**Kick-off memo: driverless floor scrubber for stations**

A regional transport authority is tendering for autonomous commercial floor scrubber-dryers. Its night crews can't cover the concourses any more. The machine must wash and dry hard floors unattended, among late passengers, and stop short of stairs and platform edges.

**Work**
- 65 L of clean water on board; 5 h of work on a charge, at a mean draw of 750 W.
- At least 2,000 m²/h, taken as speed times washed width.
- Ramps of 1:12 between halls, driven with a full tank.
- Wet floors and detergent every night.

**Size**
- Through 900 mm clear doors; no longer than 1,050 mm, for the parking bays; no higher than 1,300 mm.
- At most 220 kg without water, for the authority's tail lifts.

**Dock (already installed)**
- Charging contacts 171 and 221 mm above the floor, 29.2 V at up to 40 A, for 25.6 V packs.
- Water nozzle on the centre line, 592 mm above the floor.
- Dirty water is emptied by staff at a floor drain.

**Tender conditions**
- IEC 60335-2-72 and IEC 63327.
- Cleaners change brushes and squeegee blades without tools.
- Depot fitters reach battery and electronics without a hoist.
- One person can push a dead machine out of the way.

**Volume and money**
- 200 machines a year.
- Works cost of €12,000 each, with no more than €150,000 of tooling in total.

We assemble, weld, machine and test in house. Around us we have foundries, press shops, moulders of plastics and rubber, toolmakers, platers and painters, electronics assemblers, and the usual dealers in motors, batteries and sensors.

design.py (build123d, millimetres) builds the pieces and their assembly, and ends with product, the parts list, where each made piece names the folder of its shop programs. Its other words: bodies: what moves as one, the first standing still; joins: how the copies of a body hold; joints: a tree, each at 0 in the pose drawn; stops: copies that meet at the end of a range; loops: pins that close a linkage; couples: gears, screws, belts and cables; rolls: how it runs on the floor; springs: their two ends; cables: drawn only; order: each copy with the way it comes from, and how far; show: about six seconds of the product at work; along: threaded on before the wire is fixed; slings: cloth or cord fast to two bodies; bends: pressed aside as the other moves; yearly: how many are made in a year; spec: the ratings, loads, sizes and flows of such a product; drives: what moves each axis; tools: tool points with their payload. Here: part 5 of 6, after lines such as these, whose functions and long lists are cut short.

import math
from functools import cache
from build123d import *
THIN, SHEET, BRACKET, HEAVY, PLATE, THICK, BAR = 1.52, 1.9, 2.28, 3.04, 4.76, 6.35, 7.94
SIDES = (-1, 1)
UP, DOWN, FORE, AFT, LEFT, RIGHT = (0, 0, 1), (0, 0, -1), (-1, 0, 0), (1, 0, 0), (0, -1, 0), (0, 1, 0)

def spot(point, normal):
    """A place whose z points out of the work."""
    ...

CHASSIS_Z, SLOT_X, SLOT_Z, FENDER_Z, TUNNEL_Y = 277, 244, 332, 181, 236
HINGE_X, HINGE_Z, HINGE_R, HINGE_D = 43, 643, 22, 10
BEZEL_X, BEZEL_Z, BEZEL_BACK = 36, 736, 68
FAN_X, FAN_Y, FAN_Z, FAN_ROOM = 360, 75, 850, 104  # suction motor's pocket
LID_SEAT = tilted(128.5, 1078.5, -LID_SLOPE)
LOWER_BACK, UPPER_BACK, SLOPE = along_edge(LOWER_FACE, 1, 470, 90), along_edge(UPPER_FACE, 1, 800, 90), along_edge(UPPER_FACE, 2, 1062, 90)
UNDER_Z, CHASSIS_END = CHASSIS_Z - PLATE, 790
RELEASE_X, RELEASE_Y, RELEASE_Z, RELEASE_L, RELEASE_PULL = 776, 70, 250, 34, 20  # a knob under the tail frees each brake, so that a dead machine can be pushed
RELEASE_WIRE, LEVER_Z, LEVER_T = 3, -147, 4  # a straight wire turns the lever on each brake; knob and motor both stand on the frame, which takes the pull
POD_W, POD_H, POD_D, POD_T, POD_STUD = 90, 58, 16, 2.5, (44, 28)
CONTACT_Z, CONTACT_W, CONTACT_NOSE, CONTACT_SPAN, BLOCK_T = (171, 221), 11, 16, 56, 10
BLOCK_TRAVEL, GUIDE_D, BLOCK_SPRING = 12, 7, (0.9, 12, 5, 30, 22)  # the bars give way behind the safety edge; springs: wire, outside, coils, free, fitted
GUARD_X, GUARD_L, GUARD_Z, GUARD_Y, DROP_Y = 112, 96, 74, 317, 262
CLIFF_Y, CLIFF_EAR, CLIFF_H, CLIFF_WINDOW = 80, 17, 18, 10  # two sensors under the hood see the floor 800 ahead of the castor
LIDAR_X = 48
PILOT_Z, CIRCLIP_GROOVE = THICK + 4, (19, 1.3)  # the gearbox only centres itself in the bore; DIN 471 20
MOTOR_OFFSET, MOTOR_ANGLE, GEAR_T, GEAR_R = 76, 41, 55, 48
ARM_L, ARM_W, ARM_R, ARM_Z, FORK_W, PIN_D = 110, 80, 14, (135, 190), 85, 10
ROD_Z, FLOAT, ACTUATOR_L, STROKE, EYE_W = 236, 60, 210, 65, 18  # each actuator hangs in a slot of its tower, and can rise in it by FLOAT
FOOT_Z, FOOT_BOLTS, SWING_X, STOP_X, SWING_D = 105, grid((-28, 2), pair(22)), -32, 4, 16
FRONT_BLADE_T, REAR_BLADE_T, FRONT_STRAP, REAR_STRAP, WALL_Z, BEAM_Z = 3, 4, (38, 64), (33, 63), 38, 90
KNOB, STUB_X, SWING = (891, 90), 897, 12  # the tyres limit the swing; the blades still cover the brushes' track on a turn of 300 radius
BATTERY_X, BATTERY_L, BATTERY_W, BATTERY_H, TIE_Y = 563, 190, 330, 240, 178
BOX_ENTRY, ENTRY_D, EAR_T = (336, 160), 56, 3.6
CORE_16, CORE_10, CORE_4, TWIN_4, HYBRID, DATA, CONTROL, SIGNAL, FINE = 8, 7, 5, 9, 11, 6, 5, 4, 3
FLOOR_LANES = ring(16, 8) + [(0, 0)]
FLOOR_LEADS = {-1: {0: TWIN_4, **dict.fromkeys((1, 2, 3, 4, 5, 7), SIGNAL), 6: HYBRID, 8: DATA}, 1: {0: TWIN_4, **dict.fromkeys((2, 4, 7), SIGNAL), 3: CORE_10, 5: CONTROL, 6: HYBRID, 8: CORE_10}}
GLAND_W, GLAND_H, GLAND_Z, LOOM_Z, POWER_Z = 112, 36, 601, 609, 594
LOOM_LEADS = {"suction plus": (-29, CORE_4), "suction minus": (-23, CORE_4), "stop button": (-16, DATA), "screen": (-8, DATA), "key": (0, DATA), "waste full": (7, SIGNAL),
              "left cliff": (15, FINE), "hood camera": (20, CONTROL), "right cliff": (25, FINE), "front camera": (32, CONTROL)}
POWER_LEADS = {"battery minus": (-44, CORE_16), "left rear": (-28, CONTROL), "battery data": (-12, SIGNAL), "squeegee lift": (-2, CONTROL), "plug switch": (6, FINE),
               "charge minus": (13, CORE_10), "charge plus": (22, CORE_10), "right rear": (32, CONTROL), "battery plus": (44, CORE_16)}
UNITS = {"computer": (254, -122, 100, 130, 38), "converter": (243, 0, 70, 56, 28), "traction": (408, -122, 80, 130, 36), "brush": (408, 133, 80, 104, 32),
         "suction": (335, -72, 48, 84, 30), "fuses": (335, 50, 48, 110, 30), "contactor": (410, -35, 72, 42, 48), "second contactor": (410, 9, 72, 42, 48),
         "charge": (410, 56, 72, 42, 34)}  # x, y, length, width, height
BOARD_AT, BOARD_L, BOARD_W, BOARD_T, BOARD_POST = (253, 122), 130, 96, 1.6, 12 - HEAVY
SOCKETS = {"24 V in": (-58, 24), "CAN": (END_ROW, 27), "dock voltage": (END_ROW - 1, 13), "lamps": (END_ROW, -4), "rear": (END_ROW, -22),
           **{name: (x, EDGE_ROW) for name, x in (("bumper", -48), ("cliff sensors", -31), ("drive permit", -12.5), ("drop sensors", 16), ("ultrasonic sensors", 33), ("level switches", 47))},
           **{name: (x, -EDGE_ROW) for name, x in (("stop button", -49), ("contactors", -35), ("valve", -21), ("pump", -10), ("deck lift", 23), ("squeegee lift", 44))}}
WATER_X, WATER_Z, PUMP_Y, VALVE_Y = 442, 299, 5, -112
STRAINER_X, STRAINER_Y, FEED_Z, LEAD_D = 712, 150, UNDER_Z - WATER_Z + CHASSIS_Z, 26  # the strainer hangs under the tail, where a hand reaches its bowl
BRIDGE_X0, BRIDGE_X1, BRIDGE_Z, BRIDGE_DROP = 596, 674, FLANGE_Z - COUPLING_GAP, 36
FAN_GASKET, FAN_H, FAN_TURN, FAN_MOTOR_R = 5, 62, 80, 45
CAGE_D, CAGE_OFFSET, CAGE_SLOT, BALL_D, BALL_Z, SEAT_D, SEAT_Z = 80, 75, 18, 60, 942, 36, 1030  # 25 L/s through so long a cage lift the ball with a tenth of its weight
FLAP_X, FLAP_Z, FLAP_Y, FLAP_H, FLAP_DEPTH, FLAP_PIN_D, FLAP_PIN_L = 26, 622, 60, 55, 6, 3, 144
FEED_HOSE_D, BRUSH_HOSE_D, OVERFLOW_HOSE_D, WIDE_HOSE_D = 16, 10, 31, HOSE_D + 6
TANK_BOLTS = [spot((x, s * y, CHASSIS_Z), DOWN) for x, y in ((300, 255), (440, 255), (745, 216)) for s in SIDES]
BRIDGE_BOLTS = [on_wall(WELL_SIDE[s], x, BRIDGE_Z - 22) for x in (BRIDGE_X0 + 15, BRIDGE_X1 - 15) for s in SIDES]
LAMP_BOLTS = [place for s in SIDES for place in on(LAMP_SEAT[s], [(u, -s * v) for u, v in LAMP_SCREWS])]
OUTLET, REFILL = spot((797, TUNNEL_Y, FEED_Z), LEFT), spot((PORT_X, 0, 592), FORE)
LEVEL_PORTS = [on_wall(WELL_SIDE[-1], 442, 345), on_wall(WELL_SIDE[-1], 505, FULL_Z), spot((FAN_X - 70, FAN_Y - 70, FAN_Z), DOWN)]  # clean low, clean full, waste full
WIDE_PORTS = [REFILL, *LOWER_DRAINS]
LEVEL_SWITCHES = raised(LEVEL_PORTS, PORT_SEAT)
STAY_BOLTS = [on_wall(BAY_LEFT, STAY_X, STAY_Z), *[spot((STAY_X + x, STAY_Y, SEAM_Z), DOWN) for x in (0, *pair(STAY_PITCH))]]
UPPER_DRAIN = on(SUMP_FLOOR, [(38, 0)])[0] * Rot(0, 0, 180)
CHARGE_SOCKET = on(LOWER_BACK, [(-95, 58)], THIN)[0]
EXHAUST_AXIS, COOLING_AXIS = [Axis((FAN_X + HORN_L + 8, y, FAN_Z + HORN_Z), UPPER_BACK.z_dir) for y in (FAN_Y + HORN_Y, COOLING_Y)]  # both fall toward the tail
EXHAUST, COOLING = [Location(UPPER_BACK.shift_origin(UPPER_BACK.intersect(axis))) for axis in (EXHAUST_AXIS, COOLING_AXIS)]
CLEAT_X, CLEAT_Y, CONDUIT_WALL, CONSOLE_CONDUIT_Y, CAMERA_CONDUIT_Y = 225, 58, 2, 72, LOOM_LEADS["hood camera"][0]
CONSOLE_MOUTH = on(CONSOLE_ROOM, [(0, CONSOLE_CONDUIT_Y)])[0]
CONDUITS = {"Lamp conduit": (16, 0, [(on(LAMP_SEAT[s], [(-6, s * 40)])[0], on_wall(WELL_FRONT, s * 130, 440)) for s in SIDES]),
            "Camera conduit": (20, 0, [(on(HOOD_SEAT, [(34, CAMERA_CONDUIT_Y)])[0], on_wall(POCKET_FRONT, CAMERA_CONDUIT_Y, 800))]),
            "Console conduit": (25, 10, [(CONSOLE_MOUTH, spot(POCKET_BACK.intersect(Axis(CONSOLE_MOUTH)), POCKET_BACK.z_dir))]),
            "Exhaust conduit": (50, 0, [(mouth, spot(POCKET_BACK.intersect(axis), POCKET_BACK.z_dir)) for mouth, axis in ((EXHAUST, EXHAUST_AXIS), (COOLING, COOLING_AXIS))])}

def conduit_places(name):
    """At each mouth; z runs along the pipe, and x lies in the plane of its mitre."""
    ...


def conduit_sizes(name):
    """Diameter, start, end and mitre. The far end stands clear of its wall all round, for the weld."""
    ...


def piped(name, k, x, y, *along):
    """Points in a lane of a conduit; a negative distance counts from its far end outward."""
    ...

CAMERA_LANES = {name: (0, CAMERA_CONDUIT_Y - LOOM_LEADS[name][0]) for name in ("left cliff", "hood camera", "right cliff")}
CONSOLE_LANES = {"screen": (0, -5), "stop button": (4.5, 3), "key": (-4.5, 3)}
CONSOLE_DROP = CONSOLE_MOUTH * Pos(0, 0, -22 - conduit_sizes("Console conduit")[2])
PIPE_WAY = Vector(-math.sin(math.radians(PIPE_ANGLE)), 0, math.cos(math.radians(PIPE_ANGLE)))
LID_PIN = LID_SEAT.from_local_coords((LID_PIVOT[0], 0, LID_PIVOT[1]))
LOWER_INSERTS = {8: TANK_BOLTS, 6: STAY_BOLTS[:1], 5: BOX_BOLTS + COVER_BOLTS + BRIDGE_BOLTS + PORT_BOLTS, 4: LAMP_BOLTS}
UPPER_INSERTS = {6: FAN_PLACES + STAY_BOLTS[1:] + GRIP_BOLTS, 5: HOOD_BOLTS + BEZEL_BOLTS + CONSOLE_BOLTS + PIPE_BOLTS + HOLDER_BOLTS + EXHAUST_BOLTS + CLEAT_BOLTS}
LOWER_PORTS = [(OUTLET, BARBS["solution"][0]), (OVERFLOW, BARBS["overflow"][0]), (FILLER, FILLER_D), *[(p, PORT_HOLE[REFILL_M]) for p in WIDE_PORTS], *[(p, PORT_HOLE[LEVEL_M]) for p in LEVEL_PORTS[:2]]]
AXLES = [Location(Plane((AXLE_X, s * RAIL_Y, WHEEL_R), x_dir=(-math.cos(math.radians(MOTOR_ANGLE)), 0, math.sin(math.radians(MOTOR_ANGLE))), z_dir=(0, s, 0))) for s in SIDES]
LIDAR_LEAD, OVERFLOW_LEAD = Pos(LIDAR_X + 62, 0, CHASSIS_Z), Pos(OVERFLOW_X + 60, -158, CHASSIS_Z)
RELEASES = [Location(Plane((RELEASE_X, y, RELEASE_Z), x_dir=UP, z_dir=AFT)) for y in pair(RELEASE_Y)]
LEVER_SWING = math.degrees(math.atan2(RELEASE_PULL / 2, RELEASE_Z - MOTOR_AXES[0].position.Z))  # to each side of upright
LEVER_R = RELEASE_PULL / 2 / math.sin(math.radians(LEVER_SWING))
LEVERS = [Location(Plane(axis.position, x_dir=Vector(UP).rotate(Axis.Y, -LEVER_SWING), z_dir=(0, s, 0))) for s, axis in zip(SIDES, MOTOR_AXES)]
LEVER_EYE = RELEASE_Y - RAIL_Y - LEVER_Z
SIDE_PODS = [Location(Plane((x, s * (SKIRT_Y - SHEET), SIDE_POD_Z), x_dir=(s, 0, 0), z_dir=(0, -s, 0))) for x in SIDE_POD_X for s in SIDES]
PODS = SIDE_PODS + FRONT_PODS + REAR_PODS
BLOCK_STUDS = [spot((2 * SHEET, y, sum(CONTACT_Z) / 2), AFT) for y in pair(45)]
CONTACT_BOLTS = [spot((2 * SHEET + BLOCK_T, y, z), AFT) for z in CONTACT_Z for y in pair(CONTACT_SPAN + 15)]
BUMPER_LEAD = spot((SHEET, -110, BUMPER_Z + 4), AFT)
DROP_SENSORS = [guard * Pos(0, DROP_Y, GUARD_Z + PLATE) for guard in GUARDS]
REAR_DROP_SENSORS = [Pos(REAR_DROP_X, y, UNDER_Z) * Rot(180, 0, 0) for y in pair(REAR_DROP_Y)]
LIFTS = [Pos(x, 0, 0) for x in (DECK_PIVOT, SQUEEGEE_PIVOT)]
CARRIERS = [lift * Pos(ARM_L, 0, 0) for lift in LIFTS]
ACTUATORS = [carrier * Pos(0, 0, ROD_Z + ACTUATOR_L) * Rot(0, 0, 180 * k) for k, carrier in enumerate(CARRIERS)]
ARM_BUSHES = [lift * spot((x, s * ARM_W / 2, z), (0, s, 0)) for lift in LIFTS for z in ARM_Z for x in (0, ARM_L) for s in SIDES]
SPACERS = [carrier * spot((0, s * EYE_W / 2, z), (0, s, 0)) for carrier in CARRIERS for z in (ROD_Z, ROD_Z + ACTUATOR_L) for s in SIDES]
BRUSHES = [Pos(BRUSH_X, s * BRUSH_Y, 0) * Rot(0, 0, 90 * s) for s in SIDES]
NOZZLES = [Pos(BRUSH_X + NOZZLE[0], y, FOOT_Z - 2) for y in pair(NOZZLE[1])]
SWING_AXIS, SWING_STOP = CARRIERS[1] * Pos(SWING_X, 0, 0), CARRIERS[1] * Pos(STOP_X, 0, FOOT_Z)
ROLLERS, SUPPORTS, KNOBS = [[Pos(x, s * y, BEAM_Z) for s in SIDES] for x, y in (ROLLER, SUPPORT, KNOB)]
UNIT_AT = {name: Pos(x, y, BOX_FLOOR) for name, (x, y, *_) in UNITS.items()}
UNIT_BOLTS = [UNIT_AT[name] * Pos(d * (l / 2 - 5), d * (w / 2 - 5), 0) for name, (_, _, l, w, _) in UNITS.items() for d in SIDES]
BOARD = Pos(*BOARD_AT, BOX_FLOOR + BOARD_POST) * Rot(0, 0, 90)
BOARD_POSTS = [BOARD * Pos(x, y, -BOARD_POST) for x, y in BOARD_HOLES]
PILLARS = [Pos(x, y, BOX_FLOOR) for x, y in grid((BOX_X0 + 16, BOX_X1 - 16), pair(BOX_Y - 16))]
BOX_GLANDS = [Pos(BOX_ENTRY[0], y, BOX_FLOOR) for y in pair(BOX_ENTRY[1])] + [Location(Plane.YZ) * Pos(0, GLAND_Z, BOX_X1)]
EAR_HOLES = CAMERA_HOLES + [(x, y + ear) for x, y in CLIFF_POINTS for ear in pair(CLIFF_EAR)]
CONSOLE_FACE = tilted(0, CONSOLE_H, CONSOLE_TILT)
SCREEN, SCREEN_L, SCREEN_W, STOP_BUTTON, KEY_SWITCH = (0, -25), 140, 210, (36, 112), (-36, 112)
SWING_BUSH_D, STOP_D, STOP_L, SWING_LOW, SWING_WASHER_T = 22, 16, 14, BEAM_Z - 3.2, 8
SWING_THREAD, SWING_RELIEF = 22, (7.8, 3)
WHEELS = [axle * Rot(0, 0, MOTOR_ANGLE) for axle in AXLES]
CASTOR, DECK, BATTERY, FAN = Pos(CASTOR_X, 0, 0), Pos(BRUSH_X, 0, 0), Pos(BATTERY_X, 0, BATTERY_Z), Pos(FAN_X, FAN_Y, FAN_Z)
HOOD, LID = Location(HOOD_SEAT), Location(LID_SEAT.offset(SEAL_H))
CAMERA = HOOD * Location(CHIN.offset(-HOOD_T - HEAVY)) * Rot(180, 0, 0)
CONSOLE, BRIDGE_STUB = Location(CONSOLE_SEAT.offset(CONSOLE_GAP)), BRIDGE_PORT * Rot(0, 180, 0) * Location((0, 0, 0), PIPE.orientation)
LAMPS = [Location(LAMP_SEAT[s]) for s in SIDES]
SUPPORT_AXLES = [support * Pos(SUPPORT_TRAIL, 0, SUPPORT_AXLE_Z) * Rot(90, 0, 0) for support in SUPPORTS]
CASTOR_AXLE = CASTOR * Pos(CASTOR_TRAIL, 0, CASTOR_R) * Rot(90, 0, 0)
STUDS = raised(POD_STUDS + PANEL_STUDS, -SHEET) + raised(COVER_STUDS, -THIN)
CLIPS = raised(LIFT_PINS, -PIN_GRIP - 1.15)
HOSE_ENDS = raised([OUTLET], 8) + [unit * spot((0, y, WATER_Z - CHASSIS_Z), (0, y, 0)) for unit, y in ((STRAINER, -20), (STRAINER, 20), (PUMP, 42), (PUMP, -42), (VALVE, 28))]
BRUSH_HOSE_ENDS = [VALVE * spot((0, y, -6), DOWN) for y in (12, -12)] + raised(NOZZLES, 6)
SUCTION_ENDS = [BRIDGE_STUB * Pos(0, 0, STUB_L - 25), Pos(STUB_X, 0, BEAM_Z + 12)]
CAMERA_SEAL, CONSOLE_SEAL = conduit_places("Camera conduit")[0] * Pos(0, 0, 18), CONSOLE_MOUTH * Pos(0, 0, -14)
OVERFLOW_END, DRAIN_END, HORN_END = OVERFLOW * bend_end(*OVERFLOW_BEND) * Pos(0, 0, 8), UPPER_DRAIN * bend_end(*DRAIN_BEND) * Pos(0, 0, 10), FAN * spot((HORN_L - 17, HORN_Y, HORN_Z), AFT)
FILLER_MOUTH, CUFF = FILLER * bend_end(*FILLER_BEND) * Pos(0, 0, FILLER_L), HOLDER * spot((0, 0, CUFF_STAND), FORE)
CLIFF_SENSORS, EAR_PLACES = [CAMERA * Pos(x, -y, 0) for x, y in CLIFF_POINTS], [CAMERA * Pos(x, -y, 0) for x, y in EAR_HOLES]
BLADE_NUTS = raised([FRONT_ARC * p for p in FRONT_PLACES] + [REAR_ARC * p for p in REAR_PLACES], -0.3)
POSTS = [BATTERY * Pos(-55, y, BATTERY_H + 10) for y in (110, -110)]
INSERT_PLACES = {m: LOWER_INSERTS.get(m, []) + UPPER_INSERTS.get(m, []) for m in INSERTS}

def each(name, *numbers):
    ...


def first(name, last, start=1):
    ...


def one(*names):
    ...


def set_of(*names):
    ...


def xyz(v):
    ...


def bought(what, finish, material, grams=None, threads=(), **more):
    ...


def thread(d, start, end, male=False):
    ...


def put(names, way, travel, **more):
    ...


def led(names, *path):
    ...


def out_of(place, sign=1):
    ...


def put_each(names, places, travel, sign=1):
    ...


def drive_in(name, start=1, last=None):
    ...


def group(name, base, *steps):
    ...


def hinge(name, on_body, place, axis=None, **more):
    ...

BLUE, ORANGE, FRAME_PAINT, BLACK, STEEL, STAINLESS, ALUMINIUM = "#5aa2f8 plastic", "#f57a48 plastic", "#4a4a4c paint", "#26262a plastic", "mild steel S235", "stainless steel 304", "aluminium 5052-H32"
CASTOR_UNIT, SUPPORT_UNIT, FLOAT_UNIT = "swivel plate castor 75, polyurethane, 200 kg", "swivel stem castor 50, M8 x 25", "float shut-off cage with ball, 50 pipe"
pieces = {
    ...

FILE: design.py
    "Float cage": bought(FLOAT_UNIT, BLACK, "PP", 200), "Float ball": bought(FLOAT_UNIT, "white plastic", "PP", 40),
    "Tank stay": bought("wire rope lanyard 3 mm, PVC-coated to 4, with two eyes", BLACK, "wire rope", 30, flexible=True),
    "Flap spring": bought("torsion spring 0.8 wire, 4 bore, 20 turns, 90 degrees, stainless", "stainless steel", "stainless spring steel 301", flexible=True),
}
pieces["Swing pin"]["threads"] = [thread(10, (0, 0, SWING_LOW - SWING_THREAD), (0, 0, SWING_LOW - SWING_RELIEF[1]), True)]

LOWER_M5 = len(LOWER_INSERTS[5])
# What is welded into each tank, with its places
LOWER_FITTINGS = [(first("Insert M4", 4), LAMP_BOLTS), (first("Insert M5", LOWER_M5), LOWER_INSERTS[5]), (one("Insert M6"), LOWER_INSERTS[6]), (first("Insert M8", 6), TANK_BOLTS),
                  (one("Outlet barb", "Overflow elbow", "Filler neck") + first("Port socket", 3) + first("Switch socket", 2), [place for place, _ in LOWER_PORTS])]
UPPER_FITTINGS = [(first("Insert M5", len(INSERT_PLACES[5]), LOWER_M5 + 1), UPPER_INSERTS[5]), (first("Insert M6", len(INSERT_PLACES[6]), 2), UPPER_INSERTS[6]),
                  (["Drain elbow-1", "Switch socket-3"], [UPPER_DRAIN, LEVEL_PORTS[2]]), (first("Knuckle bush", 2), [spot((0, 0, 0), (0, s, 0)) for s in SIDES])]
EAR_STUDS, EAR_NUTS = [first(name, len(EAR_HOLES)) for name in ("Camera stud", "Camera nut")]
UNIT_STUDS = first("Unit stud", len(UNIT_BOLTS + PILLARS))
GLANDS = one("Left gland", "Right gland", "Rear gland")
HANDS = ((1, "left"), (2, "right"))
LIFT_NAMES = ((1, "deck"), (2, "squeegee"))

bodies = {
    "frame": one("Chassis plate"), "castor": one("Castor fork"), "castor wheel": one("Castor wheel"),
    **{f"{hand} wheel": [f"{name}-{k}" for name in ("Axle", "Drive output", "Circlip", "Seal sleeve", "Rim", "Tyre", "End cap", "End screw")] + each("Key", 2 * k - 1, 2 * k) + each("Bearing inner ring", 2 * k - 1, 2 * k) for k, hand in HANDS},
    **{f"{lift} {level} arm": [f"Lift arm-{2 * k - 1 + j}", *first("Arm bush", 8 * k - 4 + 4 * j, 8 * k - 7 + 4 * j)] for k, lift in LIFT_NAMES for j, level in enumerate(("lower", "upper"))},
    **{f"{lift} actuator": [f"Actuator-{k}", *each("Pin spacer", 4 * k - 1, 4 * k)] for k, lift in LIFT_NAMES}, **{f"{lift} lift": [f"Actuator rod-{k}", *each("Pin spacer", 4 * k - 3, 4 * k - 2)] for k, lift in LIFT_NAMES},
    "deck carrier": one("Brush deck", "Carrier") + [c for name in ("Splash skirt", "Skirt band", "Brush motor", "Nozzle") for c in first(name, 2)] + first("Lift pin", 5, 3) + first("Clip", 5, 3) + set_of("Motor bolt", "Foot bolt", "Band screw")
    + each("Brush hose clamp", 3, 4),
    "squeegee carrier": ["Carrier-2", *one("Swing pin", "Swing washer", "Swing nut", "Stop sleeve", "Stop bolt", "Stop nut", "Thrust washer"), *first("Lift pin", 11, 9), *first("Clip", 11, 9)],
    **{f"{hand} brush": [f"Brush shaft-{k}", f"Brush hub-{k}", f"Disc brush-{k}", f"Key-{k + 4}", f"End cap-{k + 2}", f"End screw-{k + 2}", *first("Drive pin", 3 * k, 3 * k - 2), *first("Magnet", 3 * k, 3 * k - 2)] for k, hand in HANDS},
    "squeegee": one("Swing plate", "Swing bush", "Squeegee beam", "Front wall", "Rear wall", "Squeegee stub", "Front blade", "Rear blade", "Front strap", "Rear strap") + ["Suction cuff-2"]
    + [c for name in ("Hand knob", "End plug", "Roller bush", "Roller washer", "Roller nut", "Support arm", "Support stem", "Support nut") for c in first(name, 2)] + set_of("Roller screw", "Knob bolt", "Support screw", "Front strap screw", "Rear strap screw") + first("Blade nut", len(BLADE_NUTS)),
    **{f"{hand} {part}": [f"{name}-{k}"] for k, hand in HANDS for part, name in (("roller", "Wall roller"), ("support", "Support fork"), ("support wheel", "Support wheel"))},
    "upper tank": one("Upper tank", "Camera bracket", "Hood camera", "Hood", "Bezel", "Front camera", "Console", "Console gasket", "Screen", "Stop button", "Key switch", "Grip", "Inlet pipe", "Pipe flange", "Flange gasket",
                      "Inlet elbow", "Debris basket", "Standpipe", "Camera conduit", "Console conduit", "Exhaust muffler", "Cable cleat", "Float cage", "Float filter", "Fan gasket", "Suction motor", "Fan clamp",
                      "Lid rod", "Lid keeper", "Drain clip", "Drain cuff", "Tank post", "Cooling louvre", "Camera seal", "Console seal", "Fan baffle", "Hood gasket", "Stay plate", "Waste switch")
    + [c for name in ("Lid spacer", "Grip washer", "Cliff sensor", "Hose cuff", "Exhaust conduit", "Tank strut") for c in first(name, 2)] + first("Fan spacer", 3) + first("Hood nut", 4) + EAR_STUDS + EAR_NUTS
    + ["Switch washer-3", *first("Stay screw", 4, 2)] + [c for names, _ in UPPER_FITTINGS for c in names]
    + set_of("Fan screw", "Grip screw", "Bracket screw", "Bezel screw", "Console screw", "Flange screw", "Hood screw", "Cleat screw", "Drain clip screw", "Muffler screw"),
    "contacts": one("Contact block") + first("Contact bar", 2) + first("Contact insert", 4) + set_of("Contact screw"), **{f"{hand} {part}": [f"{name}-{k}"] for k, hand in HANDS for part, name in (("release", "Release knob"), ("lever", "Brake lever"))},
    "lid": one("Lid", "Lid frame", "Lid seal"), "flap": one("Port flap"), "fan": one("Impeller"), "float": one("Float ball"),
}

# The rod goes out to lower. Once brushes or squeegee lie on the floor, the actuator rises in its tower's slot, which leaves each some 30 to follow the floor up or down:
# a 1:12 ramp asks 25. Here the carrier follows the rod to the end of the stroke
LIFT_RANGE = {"deck": [-15, STROKE - 15], "squeegee": [-20, STROKE - 20]}
TANK_OPEN, LID_OPEN, FLAP_OPEN = 70, 154.5, 142.3
FLOAT_RISE = SEAT_Z - math.sqrt(BALL_D ** 2 - SEAT_D ** 2) / 2 - BALL_Z
joints = [
    hinge("castor", "frame", CASTOR * Pos(0, 0, 86)), hinge("castor wheel", "castor", CASTOR_AXLE, LEFT),
    *[hinge(f"{hand} wheel", "frame", AXLES[k - 1] * Pos(0, 0, 35), LEFT) for k, hand in HANDS],
    *[joint for k, lift in LIFT_NAMES for joint in (
        hinge(f"{lift} lower arm", "frame", LIFTS[k - 1] * Pos(0, 0, ARM_Z[0]), RIGHT), hinge(f"{lift} upper arm", "frame", LIFTS[k - 1] * Pos(0, 0, ARM_Z[1]), RIGHT),
        hinge(f"{lift} carrier", f"{lift} lower arm", CARRIERS[k - 1] * Pos(0, 0, ARM_Z[0]), RIGHT), hinge(f"{lift} actuator", "frame", ACTUATORS[k - 1], RIGHT),
        {**hinge(f"{lift} lift", f"{lift} actuator", ACTUATORS[k - 1] * Pos(0, 0, -120), DOWN, range=LIFT_RANGE[lift]), "type": "slide"})],
    *[hinge(f"{hand} brush", "deck carrier", BRUSHES[k - 1] * Pos(0, 0, FOOT_Z + 20)) for k, hand in HANDS],
    hinge("squeegee", "squeegee carrier", SWING_AXIS * Pos(0, 0, BEAM_Z + 5), range=[-SWING, SWING]),
    *[joint for k, hand in HANDS for joint in (hinge(f"{hand} roller", "squeegee", ROLLERS[k - 1] * Pos(0, 0, 10)), hinge(f"{hand} support", "squeegee", SUPPORTS[k - 1] * Pos(0, 0, -13)),
                                               hinge(f"{hand} support wheel", f"{hand} support", SUPPORT_AXLES[k - 1]))],
    hinge("upper tank", "frame", Pos(HINGE_X, 0, HINGE_Z), LEFT, range=[0, TANK_OPEN], holds_by="hand"),
    hinge("lid", "upper tank", Pos(LID_PIN), RIGHT, range=[0, LID_OPEN], holds_by="hand"),
    hinge("flap", "frame", Pos(FLAP_X, 0, FLAP_Z), LEFT, range=[0, FLAP_OPEN]),
    hinge("fan", "upper tank", FAN * Pos(0, 0, -100)),
    {**hinge("contacts", "frame", BLOCK_STUDS[0] * Pos(0, 0, BLOCK_T / 2), range=[0, BLOCK_TRAVEL]), "type": "slide"},
    *[{**hinge(f"{hand} release", "frame", RELEASES[k - 1], range=[0, RELEASE_PULL], holds_by=[f"Brake release-{k}", f"Release knob-{k}"]), "type": "slide"} for k, hand in HANDS],
    *[hinge(f"{hand} lever", "frame", LEVERS[k - 1], RIGHT, range=[0, 2 * LEVER_SWING]) for k, hand in HANDS],
    {**hinge("float", "upper tank", Pos(FAN_X, FAN_Y - CAGE_OFFSET, BALL_Z), range=[0, FLOAT_RISE], holds_by="load"), "type": "slide"},
]

FRAME_WELDS = [("Chassis plate-1", c) for c in first("Rail", 2) + one("Castor bridge", "Cross plate", "Battery tray") + first("Arm bracket", 2) + first("Lift tower", 2) + first("Skirt tab", 4) + first("Release tab", 2)] + [
    (f"Rail-{k}", c) for k in (1, 2) for c in ("Castor bridge-1", "Cross plate-1", f"Nose tab-{k}")] + [("Arm bracket-1", "Castor bridge-1")]
joins = [
    *[[a, b, "weld"] for a, b in FRAME_WELDS],  # MIG
    *[["Squeegee beam-1", c, "weld"] for c in one("Front wall", "Rear wall", "Squeegee stub")], [*one("Inlet pipe", "Pipe flange"), "weld"], *[[c, "Hose bridge-1", "weld"] for c in one("Bridge stub", "Bridge collar")],  # TIG
    *[[c, "Control box-1", "weld"] for c in first("Box end", 2)],  # TIG, tight all round
    *[[c, "Upper tank-1", "weld"] for c in one("Standpipe", "Camera conduit", "Console conduit") + first("Exhaust conduit", 2)], *[[c, "Lower tank-1", "weld"] for c in first("Lamp conduit", 2)],  # hot air
    *[[c, "Upper tank-1", "weld"] for c in one("Tank post") + first("Tank strut", 2)], *[[c, "Tank post-1", "weld"] for c in first("Tank strut", 2)],  # hot air, through the tank's mouth
    # Plugs and sockets are spin-welded, elbows and bushes by hot air; each tank is then flushed and leak-tested
    *[[tank, c, "weld"] for tank, fittings in (("Lower tank-1", LOWER_FITTINGS), ("Upper tank-1", UPPER_FITTINGS)) for names, _ in fittings for c in names],
    *[[a, b, "press"] for a, b in (one("Coupling bellows", "Bridge collar"), one("Float filter", "Float cage"), one("Terminal boot", "Battery"))], [*one("Drain cuff", "Drain clip"), "clamp"],
    *[[a, b, "clamp"] for a, b in (one("Overflow cuff", "Overflow elbow"), one("Hose cuff", "Drain elbow"), ("Hose cuff-2", "Suction motor-1"), one("Inlet elbow", "Inlet pipe"),
                                   one("Suction cuff", "Bridge stub"), ("Suction cuff-2", "Squeegee stub-1"))],
    *[[a, b, "press"] for a, b in (one("Camera seal", "Camera conduit"), one("Console seal", "Console conduit"), ("Cooling louvre-1", "Exhaust conduit-2"), one("Fan baffle", "Suction motor"))],
    *[[f"Pin spacer-{4 * k - 3 + j}", f"Actuator{' rod' * (j < 2)}-{k}", "press"] for k in (1, 2) for j in range(4)],
    *[[c, "Contact block-1", "press"] for c in first("Contact insert", 4)],
    [*one("Float cage", "Standpipe"), "press"],  # it grips with an O-ring of its own
    *[[a, b, "press"] for a, b in (one("Hinge rod", "Lower tank"), one("Lid rod", "Upper tank"), one("Hinge keeper", "Hinge rod"), one("Lid keeper", "Lid rod"), one("Flap pin", "Port frame"),
                                   one("Swing bush", "Swing plate"), ("Swing pin-1", "Carrier-2"))],
    *[[f"Arm bush-{k + 1}", f"Lift arm-{k // 4 + 1}", "press"] for k in range(16)], *[[f"Drive pin-{k + 1}", f"Brush hub-{k // 3 + 1}", "press"] for k in range(6)],
    *[[f"Magnet-{k + 1}", f"Brush hub-{k // 3 + 1}", "glue"] for k in range(6)], *[[f"Magnet-{k + 1}", f"Disc brush-{k // 3 + 1}", "magnet"] for k in range(6)],
    *[[f"Bearing inner ring-{k + 1}", f"Axle-{k // 2 + 1}", "press"] for k in range(4)], *[[f"Bearing outer ring-{k + 1}", f"Bearing housing-{k // 2 + 1}", "press"] for k in range(4)],
    *[[f"Lip seal-{k}", f"Bearing housing-{k}", "press"] for k in (1, 2)], *[[f"Tyre-{k}", f"Rim-{k}", how] for k in (1, 2) for how in ("press", "glue")],
    # Studs, posts and clinch nuts clinch themselves into their sheets
    *[[f"Stud-{k}", "Front panel-1" if 8 < k < 13 else "Skirt-1", "press"] for k in range(1, 17)], *[[c, "Front panel-1", "press"] for c in first("Block stud", 2)],
    *[[c, "Rear cover-1", "press"] for c in first("Clinch nut", 2) + first("Stud", 20, 17)], *[[c, "Control box-1", "press"] for c in UNIT_STUDS + first("Board post", len(BOARD_POSTS))],
    *[[c, "Camera bracket-1", "press"] for c in EAR_STUDS + first("Hood nut", 4)],
    # A grommet's or gland's second lip springs out behind its plate
    *[[c, "Control box-1", "press"] for c in GLANDS], *[[c, "Chassis plate-1", "press"] for c in one("Plate grommet", "Overflow grommet")], *[[c, "Cross plate-1", "press"] for c in first("Plate grommet", 4, 2)],
    *[[f"Ultrasonic sensor-{k}", f"Sensor pod-{k}", "glue"] for k in range(1, len(PODS) + 1)], *[[f"Lamp-{k}", f"Lens gasket-{k}", "glue"] for k in (1, 2)],
    *[[c, wall, "glue"] for c in first("End plug", 2) for wall in one("Front wall", "Rear wall")], *[[c, "Lid frame-1", "glue"] for c in one("Lid", "Lid seal")], [*one("Screen", "Console"), "glue"],
    [*one("Box gasket", "Box lid"), "glue"], [*one("Hood gasket", "Hood"), "glue"],
    [*one("Stop button", "Console"), "clamp"], [*one("Key switch", "Console"), "clamp"],  # each by its own nut behind the panel
    [*one("Debris basket", "Upper tank"), "rests"],
]


def pinned(*numbers):
    """Lift pins go in from the left, and take their clips."""
    onward = {1: [(0, -160, 0)], 2: [(0, -160, 0)], 7: [(0, 0, -250)], 8: [(0, 0, -250)]}
    return [step for k in numbers for step in (led(f"Lift pin-{k}", (0, -106, 0), *onward.get(k, [])), put(f"Clip-{k}", out_of(CLIPS[k - 1] * Rot(0, 90, 0), -1), 16))]


def lift_steps(k):
    """Arms and actuator on a carrier."""
    steps = []
    for j in (0, 1):
        arm, bushes = 2 * k - 1 + j, range(8 * k - 7 + 4 * j, 8 * k - 3 + 4 * j)
        steps += [group(f"arm {arm}", f"Lift arm-{arm}", *[put(f"Arm bush-{b}", out_of(ARM_BUSHES[b - 1]), 10) for b in bushes]), put(f"@arm {arm}", FORE, 90), *pinned(6 * k - 3 + j)]
    spacers = range(4 * k - 3, 4 * k + 1)
    return steps + [group(f"actuator {k}", [f"Actuator-{k}", f"Actuator rod-{k}"], *[put(f"Pin spacer-{n}", out_of(SPACERS[n - 1]), 12) for n in spacers]), put(f"@actuator {k}", UP, 50), *pinned(6 * k - 1)]


def hung(name, k):
    return [put(name, DOWN, 420), *pinned(6 * k, 6 * k - 4, 6 * k - 5)]


def drive_steps(k):
    way, inner, outer = out_of(AXLES[k - 1]), 2 * k - 1, 2 * k
    rings = lambda n: [f"Bearing outer ring-{n}", f"Bearing inner ring-{n}"]
    return [
        group(f"axle {k}", f"Axle-{k}", put(rings(outer), way, 62)),  # each bearing is pressed in with a sleeve on the rings that are tight
        group(f"hub {k}", f"Bearing housing-{k}", put(f"@axle {k}", way, 128), put(rings(inner), -way, 82), {"put": [f"Circlip-{k}"], "in_place": "opened"}, put(f"Lip seal-{k}", way, 45), put(f"Seal sleeve-{k}", way, 48),
              put(each("Key", inner, outer), Plane(WHEELS[k - 1]).x_dir, 10)),
        led([f"Drive gearmotor-{k}", f"Drive output-{k}", f"Brake lever-{k}"], -way * (PILOT_Z + 2), (0, 0, -260)), put(f"@hub {k}", way, 70), *drive_in("Drive bolt", 4 * k - 3, 4 * k),
        group(f"wheel {k}", f"Rim-{k}", put(f"Tyre-{k}", way, 75)), put(f"@wheel {k}", way, 70), put(f"End cap-{k}", way, 10), put(f"End screw-{k}", way, 24)]


def threaded_through(name):
    return put_each(first(name, len(CONDUITS[name][2])), conduit_places(name), conduit_sizes(name)[2] + 15, -1)


def fitted(fittings):
    return [step for names, places in fittings for step in put_each(names, places, 66 if "Knuckle" in names[-1] else 24)]


def sealed(washer, fitting, port):
    return [put(washer, out_of(port), 10), put(fitting, out_of(port), 66 if "switch" in fitting else 40)]


order = [  # the end screws, the knobs' bolts, the blade nuts and every screw in tapped metal go in with threadlocker; the blades' thumb screws go in dry
    {"put": one("Chassis plate")}, put(first("Rail", 2), DOWN, 20), put(one("Castor bridge", "Cross plate"), DOWN, 220), put(first("Arm bracket", 2), DOWN, 220), put(first("Skirt tab", 4) + first("Release tab", 2), DOWN, 20),
    put("Nose tab-1", LEFT, 20), put("Nose tab-2", RIGHT, 20), put(first("Lift tower", 2) + one("Battery tray"), UP, 20),
    *[group(f"tie {k}", f"Tie rod-{k}", put(f"Tie nut-{k + 2}", DOWN, 25)) for k in (1, 2)], put(["@tie 1", "@tie 2"], UP, 40), put(each("Tie nut", 5, 6), DOWN, 15),
    put(one("Castor plate", "Castor fork", "Castor wheel"), DOWN, 20), *drive_in("Castor bolt"), put(first("Castor nut", 4), UP, 12),
    put(one("Lidar", "Pump", "Water valve", "Plate grommet", "Overflow grommet"), UP, 40), put(first("Plate grommet", 4, 2), FORE, 12), put("Strainer-1", DOWN, 40), *drive_in("Lidar screw"), *drive_in("Water screw"),
    put(first("Rear drop sensor", 2), DOWN, 20), *drive_in("Drop screw", 5),
    *put_each(first("Hose clamp", len(HOSE_ENDS), 2), HOSE_ENDS[1:], 16), put(first("Brush hose clamp", 2), DOWN, 20),  # each clamp comes on its hose, and is pinched in place
    group("squeegee lift", "Carrier-2", put("Swing pin-1", UP, 170), put("Stop sleeve-1", DOWN, 12), *drive_in("Stop bolt"), put("Stop nut-1", UP, 12), group("swing", "Swing plate-1", put("Swing bush-1", UP, 12)),
          *[put(c, DOWN, 45) for c in ("@swing", *one("Thrust washer", "Swing washer", "Swing nut"))], *lift_steps(2)), *hung("@squeegee lift", 2),
    *drive_steps(1), *drive_steps(2), *[put([f"Brake release-{k}", f"Release knob-{k}"], AFT, 50) for k in (1, 2)], put(first("Release nut", 2), FORE, 32),
    group("lower tank", "Lower tank-1", *threaded_through("Lamp conduit"), *fitted(LOWER_FITTINGS), put("Overflow cuff-1", out_of(OVERFLOW_END), 24),
          *[step for k, fitting in enumerate(["Refill valve-1", *first("Drain plug", 2)]) for step in sealed(f"Port washer-{k + 1}", fitting, WIDE_PORTS[k])],
          *[step for k in (1, 2) for step in sealed(f"Switch washer-{k}", f"Level switch-{k}", LEVEL_PORTS[k - 1])],
          *[put(c, out_of(LAMPS[k]), 20) for k, hand in enumerate(("Left", "Right")) for c in (f"Lens gasket-{k + 1}", f"Lamp-{k + 1}", f"{hand} lens-1")], *drive_in("Lens screw"),
          group("port", "Port frame-1", led("Port flap-1", (20, 0, 0), (0, 0, -12), (100, 0, 0)), put("Flap spring-1", AFT, 100), put("Flap pin-1", RIGHT, 150)), put("@port", FORE, 100), *drive_in("Port screw")),
    put("@lower tank", UP, 300), *drive_in("Tank bolt"), put("Hose clamp-1", out_of(HOSE_ENDS[0]), 24),
    group("deck", "Brush deck-1", put("Carrier-1", UP, 20), *drive_in("Foot bolt"), *lift_steps(1), put(first("Nozzle", 2), UP, 15), put(each("Brush hose clamp", 3, 4), UP, 20),
          *[step for k in (1, 2) for step in (
              put([f"Brush motor-{k}", f"Brush shaft-{k}"], UP, 50), *drive_in("Motor bolt", 4 * k - 3, 4 * k), put(f"Key-{k + 4}", Plane(BRUSHES[k - 1]).x_dir, 10),
              group(f"brush hub {k}", f"Brush hub-{k}", put(first("Drive pin", 3 * k, 3 * k - 2), DOWN, 25), put(first("Magnet", 3 * k, 3 * k - 2), DOWN, 20)),
              put(f"@brush hub {k}", DOWN, 35), put(f"End cap-{k + 2}", DOWN, 15), put(f"End screw-{k + 2}", DOWN, 30), put(f"Splash skirt-{k}", DOWN, 30), put(f"Skirt band-{k}", DOWN, 80))], *drive_in("Band screw")),
    *hung("@deck", 1), put(first("Disc brush", 2), DOWN, 60),
    *[put(f"Corner guard-{k}", way, 20) for k, way in ((1, LEFT), (2, RIGHT))], *drive_in("Guard screw"), put(first("Drop sensor", 2), UP, 20), *drive_in("Drop screw", 1, 4),
    put("Battery-1", UP, 480), put("Battery clamp-1", UP, 250), put(first("Tie nut", 2), UP, 30), put(one("Main fuse", "Terminal boot"), UP, 20),
    group("control box", "Control box-1", put(first("Board post", len(BOARD_POSTS)) + UNIT_STUDS, DOWN, 15), put("Box end-1", LEFT, 10), put("Box end-2", RIGHT, 10), *put_each(GLANDS, BOX_GLANDS, 10),
          put(first("Lid pillar", 4), UP, 110), put("Control board-1", UP, 110), *drive_in("Board screw"),
          put(one("Computer", "Converter", "Traction driver", "Brush driver", "Suction driver", "Fuse block", "Charge diode") + first("Contactor", 2), UP, 110), put(first("Unit nut", len(UNIT_BOLTS)), UP, 110)),
    put("@control box", UP, 230), *drive_in("Box screw"), group("box lid", "Box lid-1", put("Box gasket-1", DOWN, 15)), put("@box lid", UP, 130), put(first("Box washer", 4), UP, 10), *drive_in("Box lid screw"),
    group("bridge", "Hose bridge-1", put("Bridge stub-1", DOWN, 50), put("Bridge collar-1", UP, 10), put("Coupling bellows-1", UP, 15), put("Suction cuff-1", out_of(BRIDGE_STUB), 28)), led("@bridge", (-45, 0, 0), (0, 0, 200)),
    *[led(f"Bridge screw-{k}", out_of(bolt) * 24, (BRIDGE_X0 - 16 - bolt.position.X, 0, 0), (0, 0, 170)) for k, bolt in enumerate(BRIDGE_BOLTS, 1)],
    group("upper tank", "Upper tank-1", led("Tank post-1", (0, -60, 0), (-80, 0, -12), (0, 0, 320)), *[led(f"Tank strut-{k}", (-80, 0, 0), (0, -140 * s, 0), (0, 0, 300)) for k, s in enumerate(SIDES, 1)],
          put("Standpipe-1", DOWN, 380), *threaded_through("Camera conduit"), *threaded_through("Console conduit"), *threaded_through("Exhaust conduit"), *fitted(UPPER_FITTINGS),
          put("Camera seal-1", -out_of(CAMERA_SEAL), 36), put("Console seal-1", out_of(CONSOLE_SEAL), 30), put("Cooling louvre-1", out_of(COOLING), 16),
          *sealed("Switch washer-3", "Waste switch-1", LEVEL_PORTS[2]), put("Hose cuff-1", out_of(DRAIN_END), 34),
          put("Cable cleat-1", DOWN, 10), *drive_in("Cleat screw"), group("float", one("Float cage", "Float ball"), put("Float filter-1", DOWN, 120)), led("@float", (0, 0, 18), (-20, 0, 0), (0, 0, 230)),
          put("Fan gasket-1", DOWN, 190), group("fan", one("Suction motor", "Impeller"), put("Hose cuff-2", AFT, 20)), put("@fan", DOWN, 190), put(first("Fan spacer", 3), DOWN, 190), put("Fan clamp-1", DOWN, 130), *drive_in("Fan screw"), put("Fan baffle-1", DOWN, 70),
          put("Exhaust muffler-1", out_of(EXHAUST), 35), *drive_in("Muffler screw"),
          put("Flange gasket-1", DOWN, 10), group("inlet", "Pipe flange-1", put("Inlet pipe-1", PIPE_WAY, 30)), put("@inlet", -PIPE_WAY, 520), *drive_in("Flange screw"), led("Inlet elbow-1", PIPE_WAY * 28, (0, 0, 150)),
          group("camera", "Camera bracket-1", put(EAR_STUDS, -out_of(CAMERA), 15), put(first("Hood nut", 4), out_of(CAMERA), 6),
                led("Hood camera-1", out_of(CAMERA) * 9.5, (0, 220, 0)), *[led(f"Cliff sensor-{k}", out_of(CAMERA) * 9.5, (0, 90 * s, 0)) for k, s in enumerate(SIDES, 1)],
                put(EAR_NUTS, out_of(CAMERA), 8)), put("@camera", out_of(HOOD), 20), *drive_in("Bracket screw"), group("hood", "Hood-1", put("Hood gasket-1", -out_of(HOOD), 20)), put("@hood", out_of(HOOD), 80), *drive_in("Hood screw"),
          group("bezel", "Bezel-1", put("Front camera-1", AFT, 35)), put("@bezel", FORE, 50), *drive_in("Bezel screw"),
          group("console", "Console-1", put(one("Screen", "Stop button", "Key switch"), out_of(CONSOLE * Location(CONSOLE_FACE)), 50)), put("Console gasket-1", UP, 20), put("@console", UP, 60), *drive_in("Console screw"),
          put("Grip-1", out_of(CONSOLE), 20), put(first("Grip washer", 2), out_of(CONSOLE), 25), *drive_in("Grip screw"), put("Drain clip-1", AFT, 20), *drive_in("Drain clip screw"), put("Drain cuff-1", out_of(CUFF), 40),
          put("Stay plate-1", DOWN, 10), *drive_in("Stay screw", 3), put("Tank stay-1", DOWN, 20), *drive_in("Stay screw", 2, 2),
          put("Debris basket-1", LID_SEAT.z_dir, 170), group("lid", "Lid-1", *[put(c, -LID_SEAT.z_dir, 10) for c in one("Lid frame", "Lid seal")]), put("@lid", UP, 60), put(first("Lid spacer", 2), UP, 30), put("Lid rod-1", RIGHT, 400), put("Lid keeper-1", UP, 30)),
    put("@upper tank", UP, 150), put("Hinge rod-1", RIGHT, 470), put("Hinge keeper-1", FORE, 40),

    led("Stay screw-1", out_of(STAY_BOLTS[0]) * 36, (0, 0, 4), (135, 0, 0), (0, 0, -90), (0, 45, 0), (300, 0, 0)),  # it is tightened with the tank tilted open
    *[group(f"pod {k}", f"Sensor pod-{k}", put(f"Ultrasonic sensor-{k}", out_of(pod), 15)) for k, pod in enumerate(PODS, 1)],
    group("rear cover", "Rear cover-1", put(first("Clinch nut", 2), -LOWER_BACK.z_dir, 10), put(first("Stud", 20, 17), LOWER_BACK.z_dir, 14), put(["@pod 7", "@pod 8"], -LOWER_BACK.z_dir, 20),
          put(first("Stud nut", 22, 19), -LOWER_BACK.z_dir, 12), put("Charge socket-1", LOWER_BACK.z_dir, 40), *drive_in("Socket screw")), put("@rear cover", AFT, 110), *drive_in("Cover screw"),
    put("Filler cap-1", out_of(FILLER_MOUTH), 24),
    group("block", "Contact block-1", put(first("Contact insert", 4), AFT, 12)),
    group("panel", "Front panel-1", put(first("Stud", 12, 9) + first("Block stud", 2), FORE, 20), put(["@pod 5", "@pod 6", "@block"], AFT, 50), put(first("Block spring", 2), AFT, 35), put(first("Block guide", 2), AFT, 45),
          put(first("Stud nut", 12, 9) + each("Stud nut", 17, 18), AFT, 12),
          put(first("Contact bar", 2), AFT, 35), *drive_in("Contact screw")),
    group("skirt", "Skirt-1", *put_each(first("Stud", 8) + first("Stud", 16, 13), STUDS[:8] + STUDS[12:16], 14, -1), *put_each([f"@pod {k}" for k in range(1, 5)], SIDE_PODS, 20), put("@panel", AFT, 25),
          *put_each(first("Stud nut", 8) + first("Stud nut", 16, 13), STUDS[:8] + STUDS[12:16], 12), put("Bumper-1", FORE, 190), *drive_in("Bumper screw")),
    put("@skirt", FORE, 630), *drive_in("Skirt screw"),
    group("squeegee", "Squeegee beam-1", put(one("Front wall", "Rear wall"), DOWN, 20), put("Squeegee stub-1", UP, 20), *drive_in("Knob bolt"),
          *[led(f"End plug-{k}", (36, -65 * s, 0), (0, 0, -50)) for k, s in enumerate(SIDES, 1)],  # in where the chamber is wide, then wedged into its end
          *put_each(first("Blade nut", len(BLADE_NUTS)), BLADE_NUTS, 12), put(first("Roller bush", 2), UP, 10), put(first("Wall roller", 2), UP, 25), put(first("Roller washer", 2), UP, 10), *drive_in("Roller screw"),
          put(first("Roller nut", 2), DOWN, 12), put(one("Front blade", "Rear blade"), DOWN, 40), put(one("Front strap", "Rear strap"), DOWN, 60), *drive_in("Front strap screw"), *drive_in("Rear strap screw"),
          put(first("Support arm", 2), UP, 40), *drive_in("Support screw"), *[put([f"Support stem-{k}", f"Support fork-{k}", f"Support wheel-{k}"], DOWN, 40) for k in (1, 2)], put(first("Support nut", 2), UP, 25)),
    put("@squeegee", AFT, 200), put(first("Hand knob", 2), UP, 20), put("Suction cuff-2", UP, 32),
]


def cable(d, *stops, finish="black rubber", bend=3.2):
    """Straight runs between corners, joined by bends of so many diameters. A name among the stops is the body that carries those after it."""
    body, corners = "frame", []
    for stop in stops:
        if isinstance(stop, str):
            body = stop
        else:
            corners.append((body, Vector(stop)))
    ways = [(b - a).normalized() for (_, a), (_, b) in zip(corners, corners[1:])]
    through = [(*corners[0], ways[0])]
    for (body, corner), a, b in zip(corners[1:], ways, ways[1:]):
        leg = bend * d * math.tan(math.radians(a.get_angle(b)) / 2)
        through += [(body, corner - a * leg, a), (body, corner + b * leg, b)] if leg > 0.1 else [(body, corner, a)]
    return {"d": d, "finish": finish, "through": [[body, xyz(p), xyz(way)] for body, p, way in through + [(*corners[-1], ways[-1])]]}


def at(place, x=0, y=0, z=0):
    return (place * Pos(x, y, z)).position


def plug(unit, x=0, y=0):
    """A socket on top of a unit in the control box, or on the board."""
    return at(UNIT_AT[unit], x, y, UNITS[unit][4]) if unit in UNITS else at(BOARD, *SOCKETS[unit], BOARD_T + 7)


def fuse(k):
    """One of the fuse block's terminals, which stand in two rows."""
    return plug("fuses", 11 * (k % 2) - 5.5, 10.5 * (k // 2) - 42)


def down_to(end, z):
    return (end.X, end.Y, z), end


def jumper(d, a, b, z, **more):
    return cable(d, *down_to(a, z)[::-1], *down_to(b, z), **more)


def from_below(side, lane, low, high, end, *stops, **more):
    """A lead that comes up through a gland in the box's floor."""
    x, y = FLOOR_LANES[lane]
    return cable(FLOOR_LEADS[side][lane], *stops, *[(BOX_ENTRY[0] + x, side * (BOX_ENTRY[1] + y), z) for z in (low, high)], *down_to(end, high), **more)


def from_behind(lead, start, turn, high, end, *stops, **more):
    """A lead that runs through the gland in the box's rear wall, straight from one x to another."""
    (y, d), z = (LOOM_LEADS[lead], LOOM_Z) if lead in LOOM_LEADS else (POWER_LEADS[lead], POWER_Z)
    return cable(d, *stops, (start, y, z), (turn, y, z), *down_to(end, high), **more)


def over_hinge(lead, turn, high, end, *stops, **more):
    """From the upper tank along its duct, round the slack loop at the hinge, and back over the box's lid. Drips fall off before the gland."""
    y, (front, back), (low, top) = LOOM_LEADS[lead][0], LOOP_X, LOOP_Z
    return from_behind(lead, back, turn, high, end, "upper tank", *stops, (front, y, top), "frame", (front, y, low), (back, y, low), **more)


def from_nose(side, y, z):
    """From the nose, through the castor bridge and up the outer corner of a brush motor's window."""
    return (160, side * (y - 30), z), (240, side * (y - 30), z), (304, side * y, z), (304, side * y, 350)


def pod(k, x, reach=25):
    """A socket on the back of an ultrasonic sensor, and the corner behind it."""
    return [at(PODS[k], x, 0, POD_D + POD_T + 11 + z) for z in (0, reach)]


def from_hood(lead):
    """Down a lane of the camera's conduit, and through the baffle."""
    top, foot = piped("Camera conduit", 0, *CAMERA_LANES[lead], 10, -30)
    return top, foot, (foot.X, foot.Y, LOOP_Z[1])


def from_console(lead, sag=0):
    """Down a lane of the console's conduit, through the baffle, and round the suction motor."""
    x, y = CONSOLE_LANES[lead]
    foot = at(CONSOLE_DROP, x, y)
    return at(CONSOLE_MOUTH, x, y, 36), foot, (foot.X, foot.Y, LOOP_Z[1] - sag), (FAN_X + 40 + 2 * x, LOOM_LEADS[lead][0], LOOP_Z[1])


def from_motor(lead, z):
    y = LOOM_LEADS[lead][0]
    return (FAN_X, FAN_Y - FAN_MOTOR_R, z), (FAN_X, y, z), (FAN_X, y, LOOP_Z[1])


def from_socket(x):
    return at(CHARGE_SOCKET, x, 0, -36), at(CHARGE_SOCKET, x, 0, -80)


def feed(start, end, *corners):
    return cable(FEED_HOSE_D, HOSE_ENDS[start].position, *corners, HOSE_ENDS[end].position, finish=HOSE)


def brush_hose(k, *corners):
    return cable(BRUSH_HOSE_D, BRUSH_HOSE_ENDS[k].position, *corners, BRUSH_HOSE_ENDS[k + 2].position, finish=HOSE)


LOOP_X, LOOP_Z, RED, HOSE = (100, 490), (650, 692), "red rubber", "#c8ccd0 plastic"
BOW_X, BOW_FOOT, BOW_TOP = 428, 345, 440  # each brush motor's lead bows toward the tail, so that it is still slack with the deck at the foot of its stroke
TERMINALS, BATTERY_DATA = [at(POSTS[0], z=24), POSTS[1].position], at(BATTERY, -60, POWER_LEADS["battery data"][0], BATTERY_H)
OVERFLOW_CORNER = Plane.YZ.offset(OVERFLOW_LEAD.position.X).intersect(Axis(OVERFLOW_END))

# Rails. 25.6 V from the battery, 100 A fuse at its terminal, 16 mm2 to the fuse block. From the fuse block:
#   16 mm2 through two main contactors in series back to the block's power section. Its 60 and 50 A fuses feed the traction driver and the brush driver by two single cores of 10 mm2 each,
#   its 25 A fuse the suction driver by two of 4 mm2;
#   10 A to the key switch and back to the block's control section (1 mm2), whose 5 A fuses feed the converter and the control board;
#   the converter's 12 V, 8 A feed the computer and, through it, the lidar, the screen and the cameras (5 V, USB); the board makes 12 V, 1 A for the small sensors, and 5 V and 3.3 V for itself.
# Charging. 29.2 V, 40 A from the dock's two bars or from the socket in the rear cover: each pole has a core of 10 mm2. Plus passes the charge diode and a 50 A fuse of the block's live section,
#   minus goes to its negative bus. That needs neither key nor board, so a flat battery charges, and bars and socket are never live from inside. The battery reports its charge and
#   temperature by CAN; the board sees the dock by its voltage ahead of the diode. The socket's switch lies in the traction driver's torque line: with a plug in, live or not, the brakes stay on.
# Stop circuit. The stop button breaks one channel on the plus side and one on the minus side. Two force-guided relays then drop both contactors, the lifts, the pump, the valve and the
#   traction driver's torque; the brakes, held off by that driver, fall in. The computer stays on. The mirror contacts of relays and contactors form a chain that must be shut before
#   each start, and the contactors close only after the board has charged the drivers' capacitors through a resistor and measured them.
# Forward permit. Two loops of opposite polarity run through the bumper, both cliff sensors and both drop sensors to the traction driver. While either is open the driver brakes, and won't
#   drive forward. The cliff sensors' zones span castor and both wheel tracks, 800 before the castor: from 1.2 m/s the stop takes 420 to 560. The drop sensors guard the corners in slow turns.
# Reverse permit. Two more loops run through both rear drop sensors and both rear ultrasonic sensors, which open for anything within 300 of the cover. Only while both are shut does the
#   driver turn a wheel backward, and at 0.2 m/s at the most, from which it stops in 30.
# Drive motors, their encoders, brakes and release switches: traction driver, one hybrid cable each; it won't drive while a brake is released by hand. Brush motors: brush driver, 2 x 4 mm2 each.
#   Suction motor: suction driver, two cores of 4 mm2. Lifts: the board's two bridges. Pump, valve, lamps, contactors: the board's switched outputs. Ultrasonic sensors: its RS-485 chain.
#   Level switches (clean low, clean full, waste full): its inputs; the dock stops filling at clean full. CAN joins computer, board, battery and drivers.
# Leads end in keyed plugs, of which no two on the board are alike; those to one socket are spliced before it, and the loom is tied to the frame's windows; neither plugs nor ties are drawn
cables = [
    # Battery and charging socket
    from_behind("battery plus", TERMINALS[0].X, 436, 607, fuse(15), *down_to(TERMINALS[0], POWER_Z)[::-1], finish=RED),
    from_behind("battery minus", TERMINALS[1].X, 352, 594, fuse(3), *down_to(TERMINALS[1], POWER_Z)[::-1]),
    from_behind("battery data", BATTERY_DATA.X, 424, 610, plug("traction", 2, 54), BATTERY_DATA),
    from_behind("charge plus", 580, 444, 614, plug("charge", -2, -10), *from_socket(-9), finish=RED),
    from_behind("charge minus", 580, 440, 612, fuse(13), *from_socket(9)),
    from_behind("plug switch", 600, 428, 598, plug("rear"), *from_socket(0)),
    # Links in the control box
    jumper(CORE_16, fuse(9), plug("contactor", -18, 0), 621, finish=RED),
    jumper(CORE_16, plug("contactor", 16, -2), plug("second contactor", -10, 0), 626, finish=RED),
    jumper(CORE_16, plug("second contactor", -18, 2), fuse(5), 613, finish=RED),
    jumper(CORE_10, plug("charge", -18, -2), fuse(7), 596, finish=RED),
    jumper(CORE_10, fuse(0), plug("traction", -20, -28), 600, finish=RED),
    jumper(CORE_10, fuse(4), plug("traction", -22, 26), 602),
    jumper(CORE_10, fuse(14), plug("brush", -20, 0), 610, finish=RED),
    jumper(CORE_10, fuse(17), plug("brush", -22, -40), 608),
    jumper(CORE_4, fuse(12), plug("suction", -2, 30), 627, finish=RED),
    jumper(CORE_4, fuse(1), plug("suction", 6, 30), 585),
    jumper(SIGNAL, fuse(6), plug("converter", 18, 16), 581),
    jumper(SIGNAL, plug("converter", 6, -16), plug("computer", -8, 54), 590),
    jumper(SIGNAL, fuse(10), plug("24 V in"), 581),
    jumper(FINE, plug("computer", -20, 54), plug("CAN"), 589),
    jumper(FINE, plug("CAN"), plug("brush", -20, 22), 608),
    jumper(FINE, plug("brush", 22, -30), plug("traction", 22, 50), 619),
    jumper(FINE, plug("traction", -22, 20), plug("suction", 6, -28), 585),
    jumper(FINE, plug("contactor", -18, 10), plug("second contactor", -18, -10), 596),
    jumper(CONTROL, plug("second contactor", 10, 0), plug("contactors"), 603),
    jumper(FINE, plug("charge", -18, 10), plug("dock voltage"), 586),
    jumper(CONTROL, plug("traction", -22, 40), plug("drive permit"), 593),
    # Motors, and the wires that free the brakes
    *[from_below(s, 6, 480, z, plug("traction", 18, 30 * s - 20), at(axle, MOTOR_OFFSET + 54, 0, -110), at(axle, MOTOR_OFFSET + 112, 0, -110), (406, s * 76, 249), (406, s * 76, 400))
      for s, axle, z in zip(SIDES, AXLES, (610, 620))],
    *[cable(RELEASE_WIRE, f"{hand} release", at(RELEASES[k - 1], z=THICK - RELEASE_PULL - 10), f"{hand} lever", at(LEVERS[k - 1], LEVER_R, 0, LEVER_EYE) + Vector(4, 0, 0), finish="stainless steel") for k, hand in HANDS],
    *[from_below(s, 0, BOW_TOP, z, plug("brush", 14, 14 + 16 * s), "deck carrier", at(brush, -20, 0, FOOT_Z + 203), at(brush, -20, 0, BOW_FOOT), (BOW_X, s * 150, BOW_FOOT), "frame", (BOW_X, s * 140, BOW_TOP), bend=3.5)
      for s, brush, z in zip(SIDES, BRUSHES, (631, 602))],
    from_below(1, 5, 470, 580, plug("deck lift"), "deck actuator", at(ACTUATORS[0], 44, 18, -90), at(ACTUATORS[0], 44, 60, -90), "frame", (374, 60, 420), bend=3),
    from_behind("squeegee lift", 560, 416, 572, plug("squeegee lift"), "squeegee actuator", at(ACTUATORS[1], 44, -18, -90), at(ACTUATORS[1], 44, -36, -90), "frame", (691, 36, 535), (620, 0, 560)),
    from_below(1, 7, 490, 613, plug("pump"), (WATER_X, PUMP_Y, CHASSIS_Z + 110), (WATER_X, PUMP_Y, 430)),
    from_below(-1, 7, 490, 573, plug("valve"), (WATER_X, VALVE_Y, CHASSIS_Z + 70), (WATER_X, VALVE_Y, 430)),
    # Lamps, through their conduits; the clean tank's level switches
    *[from_below(s, 4, 490, 572, plug("lamps"), *piped("Lamp conduit", k, 0, 0, 0, -20)) for k, s in enumerate(SIDES)],
    from_below(-1, 1, 480, 628, plug("level switches"), at(LEVEL_SWITCHES[0], z=10), at(LEVEL_SWITCHES[0], z=26), (442, -166, 440)),
    from_below(-1, 1, 480, 628, plug("level switches"), at(LEVEL_SWITCHES[1], z=10), at(LEVEL_SWITCHES[1], z=24), (505, -172, 545), (450, -170, 500)),
    # Nose: lidar, charging bars, bumper, drop sensors and the chain of ultrasonic sensors
    from_below(-1, 8, 430, 596, plug("computer", 32, -36), (LIDAR_X + 38, 0, CHASSIS_Z + 12), at(LIDAR_LEAD, z=12), at(LIDAR_LEAD, z=238 - CHASSIS_Z), *from_nose(-1, 166, 238)),
    from_below(1, 8, 430, 617, plug("charge", -8, 10), "contacts", at(CONTACT_BOLTS[3], z=4), "frame", at(CONTACT_BOLTS[3], z=70), *from_nose(1, 176, 232), finish=RED),
    from_below(1, 3, 430, 602, fuse(16), "contacts", at(CONTACT_BOLTS[1], z=4), "frame", at(CONTACT_BOLTS[1], z=70), *from_nose(1, 166, 200)),
    from_below(-1, 3, 430, 601, plug("bumper"), at(BUMPER_LEAD, z=-SHEET), at(BUMPER_LEAD, z=16), (40, -120, 160), *from_nose(-1, 176, 200)),
    *[from_below(s, 2, 430, 602, plug("drop sensors"), at(sensor, z=15), (GUARD_X, s * DROP_Y, 120), (GUARD_X, s * 235, 150), (GUARD_X, s * 235, 198), (GUARD_X, s * 170, 198), *from_nose(s, 184, 214))
      for s, sensor in zip(SIDES, DROP_SENSORS)],
    from_below(-1, 5, 470, 585, plug("ultrasonic sensors"), *pod(2, -12), (270, -240, 222), (270, -170, 222), (270, -140, 252), (304, -78, 252), (304, -78, 350)),
    *[cable(SIGNAL, *pod(2 + k, -12 * s), *pod(k, 12 * s)[::-1]) for k, s in enumerate(SIDES)],
    *[cable(SIGNAL, *pod(k, -12 * s), (GUARD_X, s * 240, 226), (GUARD_X, s * 158, 226), *pod(4 + k, 12 * s)[::-1]) for k, s in enumerate(SIDES)],
    cable(SIGNAL, *pod(4, 12), *pod(5, -12)[::-1]),
    # Tail: each drop sensor's lead goes round the plate's edge to the ultrasonic sensor above it, and one lead from there to the box
    *[cable(SIGNAL, at(sensor, 9, 0, 9), at(sensor, 25, 0, 9), at(sensor, 25, 27 * s, 9), (CHASSIS_END + 7, s * 178, 300), (748, s * 182, 350), (748, s * 182, 480), *pod(6 + k, -12 * s, 14)[::-1])
      for k, (s, sensor) in enumerate(zip(SIDES, REAR_DROP_SENSORS))],
    from_behind("left rear", 560, 360, 628, plug("rear"), *pod(6, -12, 18), (742, -60, 560), (640, -45, POWER_Z)),
    from_behind("right rear", 560, 414, 586, plug("rear"), *pod(7, -12), (650, 90, 560)),
    # Upper tank: suction motor, cameras, cliff sensors, screen, stop button and key, level switch
    over_hinge("suction plus", 414, 609, plug("suction", 6, 0), *from_motor("suction plus", 753), finish=RED),
    over_hinge("suction minus", 384, 609, plug("suction", 2, 26), *from_motor("suction minus", 745)),
    over_hinge("hood camera", 280, 589, plug("computer", 32, 50), at(CAMERA, z=22), at(HOOD, 31, CAMERA_CONDUIT_Y, 12), *from_hood("hood camera")),
    *[over_hinge(lead, 396, 574, plug("cliff sensors"), at(sensor, z=CLIFF_H), at(HOOD, 22, 70 * s, 14), at(HOOD, 30, LOOM_LEADS[lead][0], 12), *from_hood(lead))
      for s, sensor, lead in zip(SIDES, CLIFF_SENSORS, ("left cliff", "right cliff"))],
    over_hinge("front camera", 254, 616, plug("computer", -28, 46), (BEZEL_BACK, 0, 698), (CLEAT_X, 0, 698), (CLEAT_X, 32, 698), (160, 32, LOOP_Z[1])),
    over_hinge("screen", 356, 621, plug("computer", 14, 54), at(CONSOLE_MOUTH, *CONSOLE_LANES["screen"], 48), *from_console("screen")),
    over_hinge("stop button", 374, 631, plug("stop button"), at(CONSOLE, STOP_BUTTON[0], STOP_BUTTON[1] - 11, -6), *from_console("stop button", 8)),
    over_hinge("key", 402, 589, fuse(2), at(CONSOLE, KEY_SWITCH[0], KEY_SWITCH[1] - 11, -6), *from_console("key")),
    over_hinge("waste full", 306, 572, plug("level switches"), *down_to(at(LEVEL_SWITCHES[2], z=10), LOOP_Z[1])[::-1], (250, LOOM_LEADS["waste full"][0], LOOP_Z[1])),
    # Hoses: tank to strainer, pump and valve; overflow; the waste drain, 1.1 m long; the exhaust, out through the tail
    feed(0, 1, (OUTLET.position.X, STRAINER_Y, FEED_Z)), feed(2, 3, (WATER_X, STRAINER_Y, FEED_Z), (WATER_X, 96, WATER_Z)), feed(4, 5),
    cable(OVERFLOW_HOSE_D, OVERFLOW_END.position, OVERFLOW_CORNER, at(OVERFLOW_LEAD, z=40), at(OVERFLOW_LEAD, z=-30), finish=HOSE),
    cable(WIDE_HOSE_D, "upper tank", DRAIN_END.position, at(DRAIN_END, z=140), (at(DRAIN_END, z=140).X, 0, 295), (at(DRAIN_END, z=140).X, 330, 295), at(CUFF, z=-110), CUFF.position, finish="#303032 rubber"),
    cable(WIDE_HOSE_D, "upper tank", HORN_END.position, EXHAUST_AXIS.position, at(EXHAUST, z=-2), finish="#303032 rubber"),
    # Valve to both brushes, and squeegee to waste tank: clamped at both ends, and bowed, so that they are still slack at the end of the travel
    brush_hose(0, at(BRUSH_HOSE_ENDS[0], z=49), (WATER_X, 10, 222), "deck carrier", (NOZZLES[0].position.X, 10, 159), at(BRUSH_HOSE_ENDS[2], z=50)),
    brush_hose(1, at(BRUSH_HOSE_ENDS[1], z=71), (485, -90, 180), "deck carrier", (485, 70, 190), at(BRUSH_HOSE_ENDS[3], z=71)),
    cable(WIDE_HOSE_D, SUCTION_ENDS[0].position, at(SUCTION_ENDS[0], z=105), (792, -180, 412), "squeegee", (899, -141, 315), at(SUCTION_ENDS[1], z=124), SUCTION_ENDS[1].position,
          finish="#303032 rubber", bend=3),
]

product = {
    "name": "Autonomous floor scrubber", "yearly": 200, "pieces": pieces, "bodies": bodies, "joins": joins, "joints": joints, "order": order, "cables": cables,
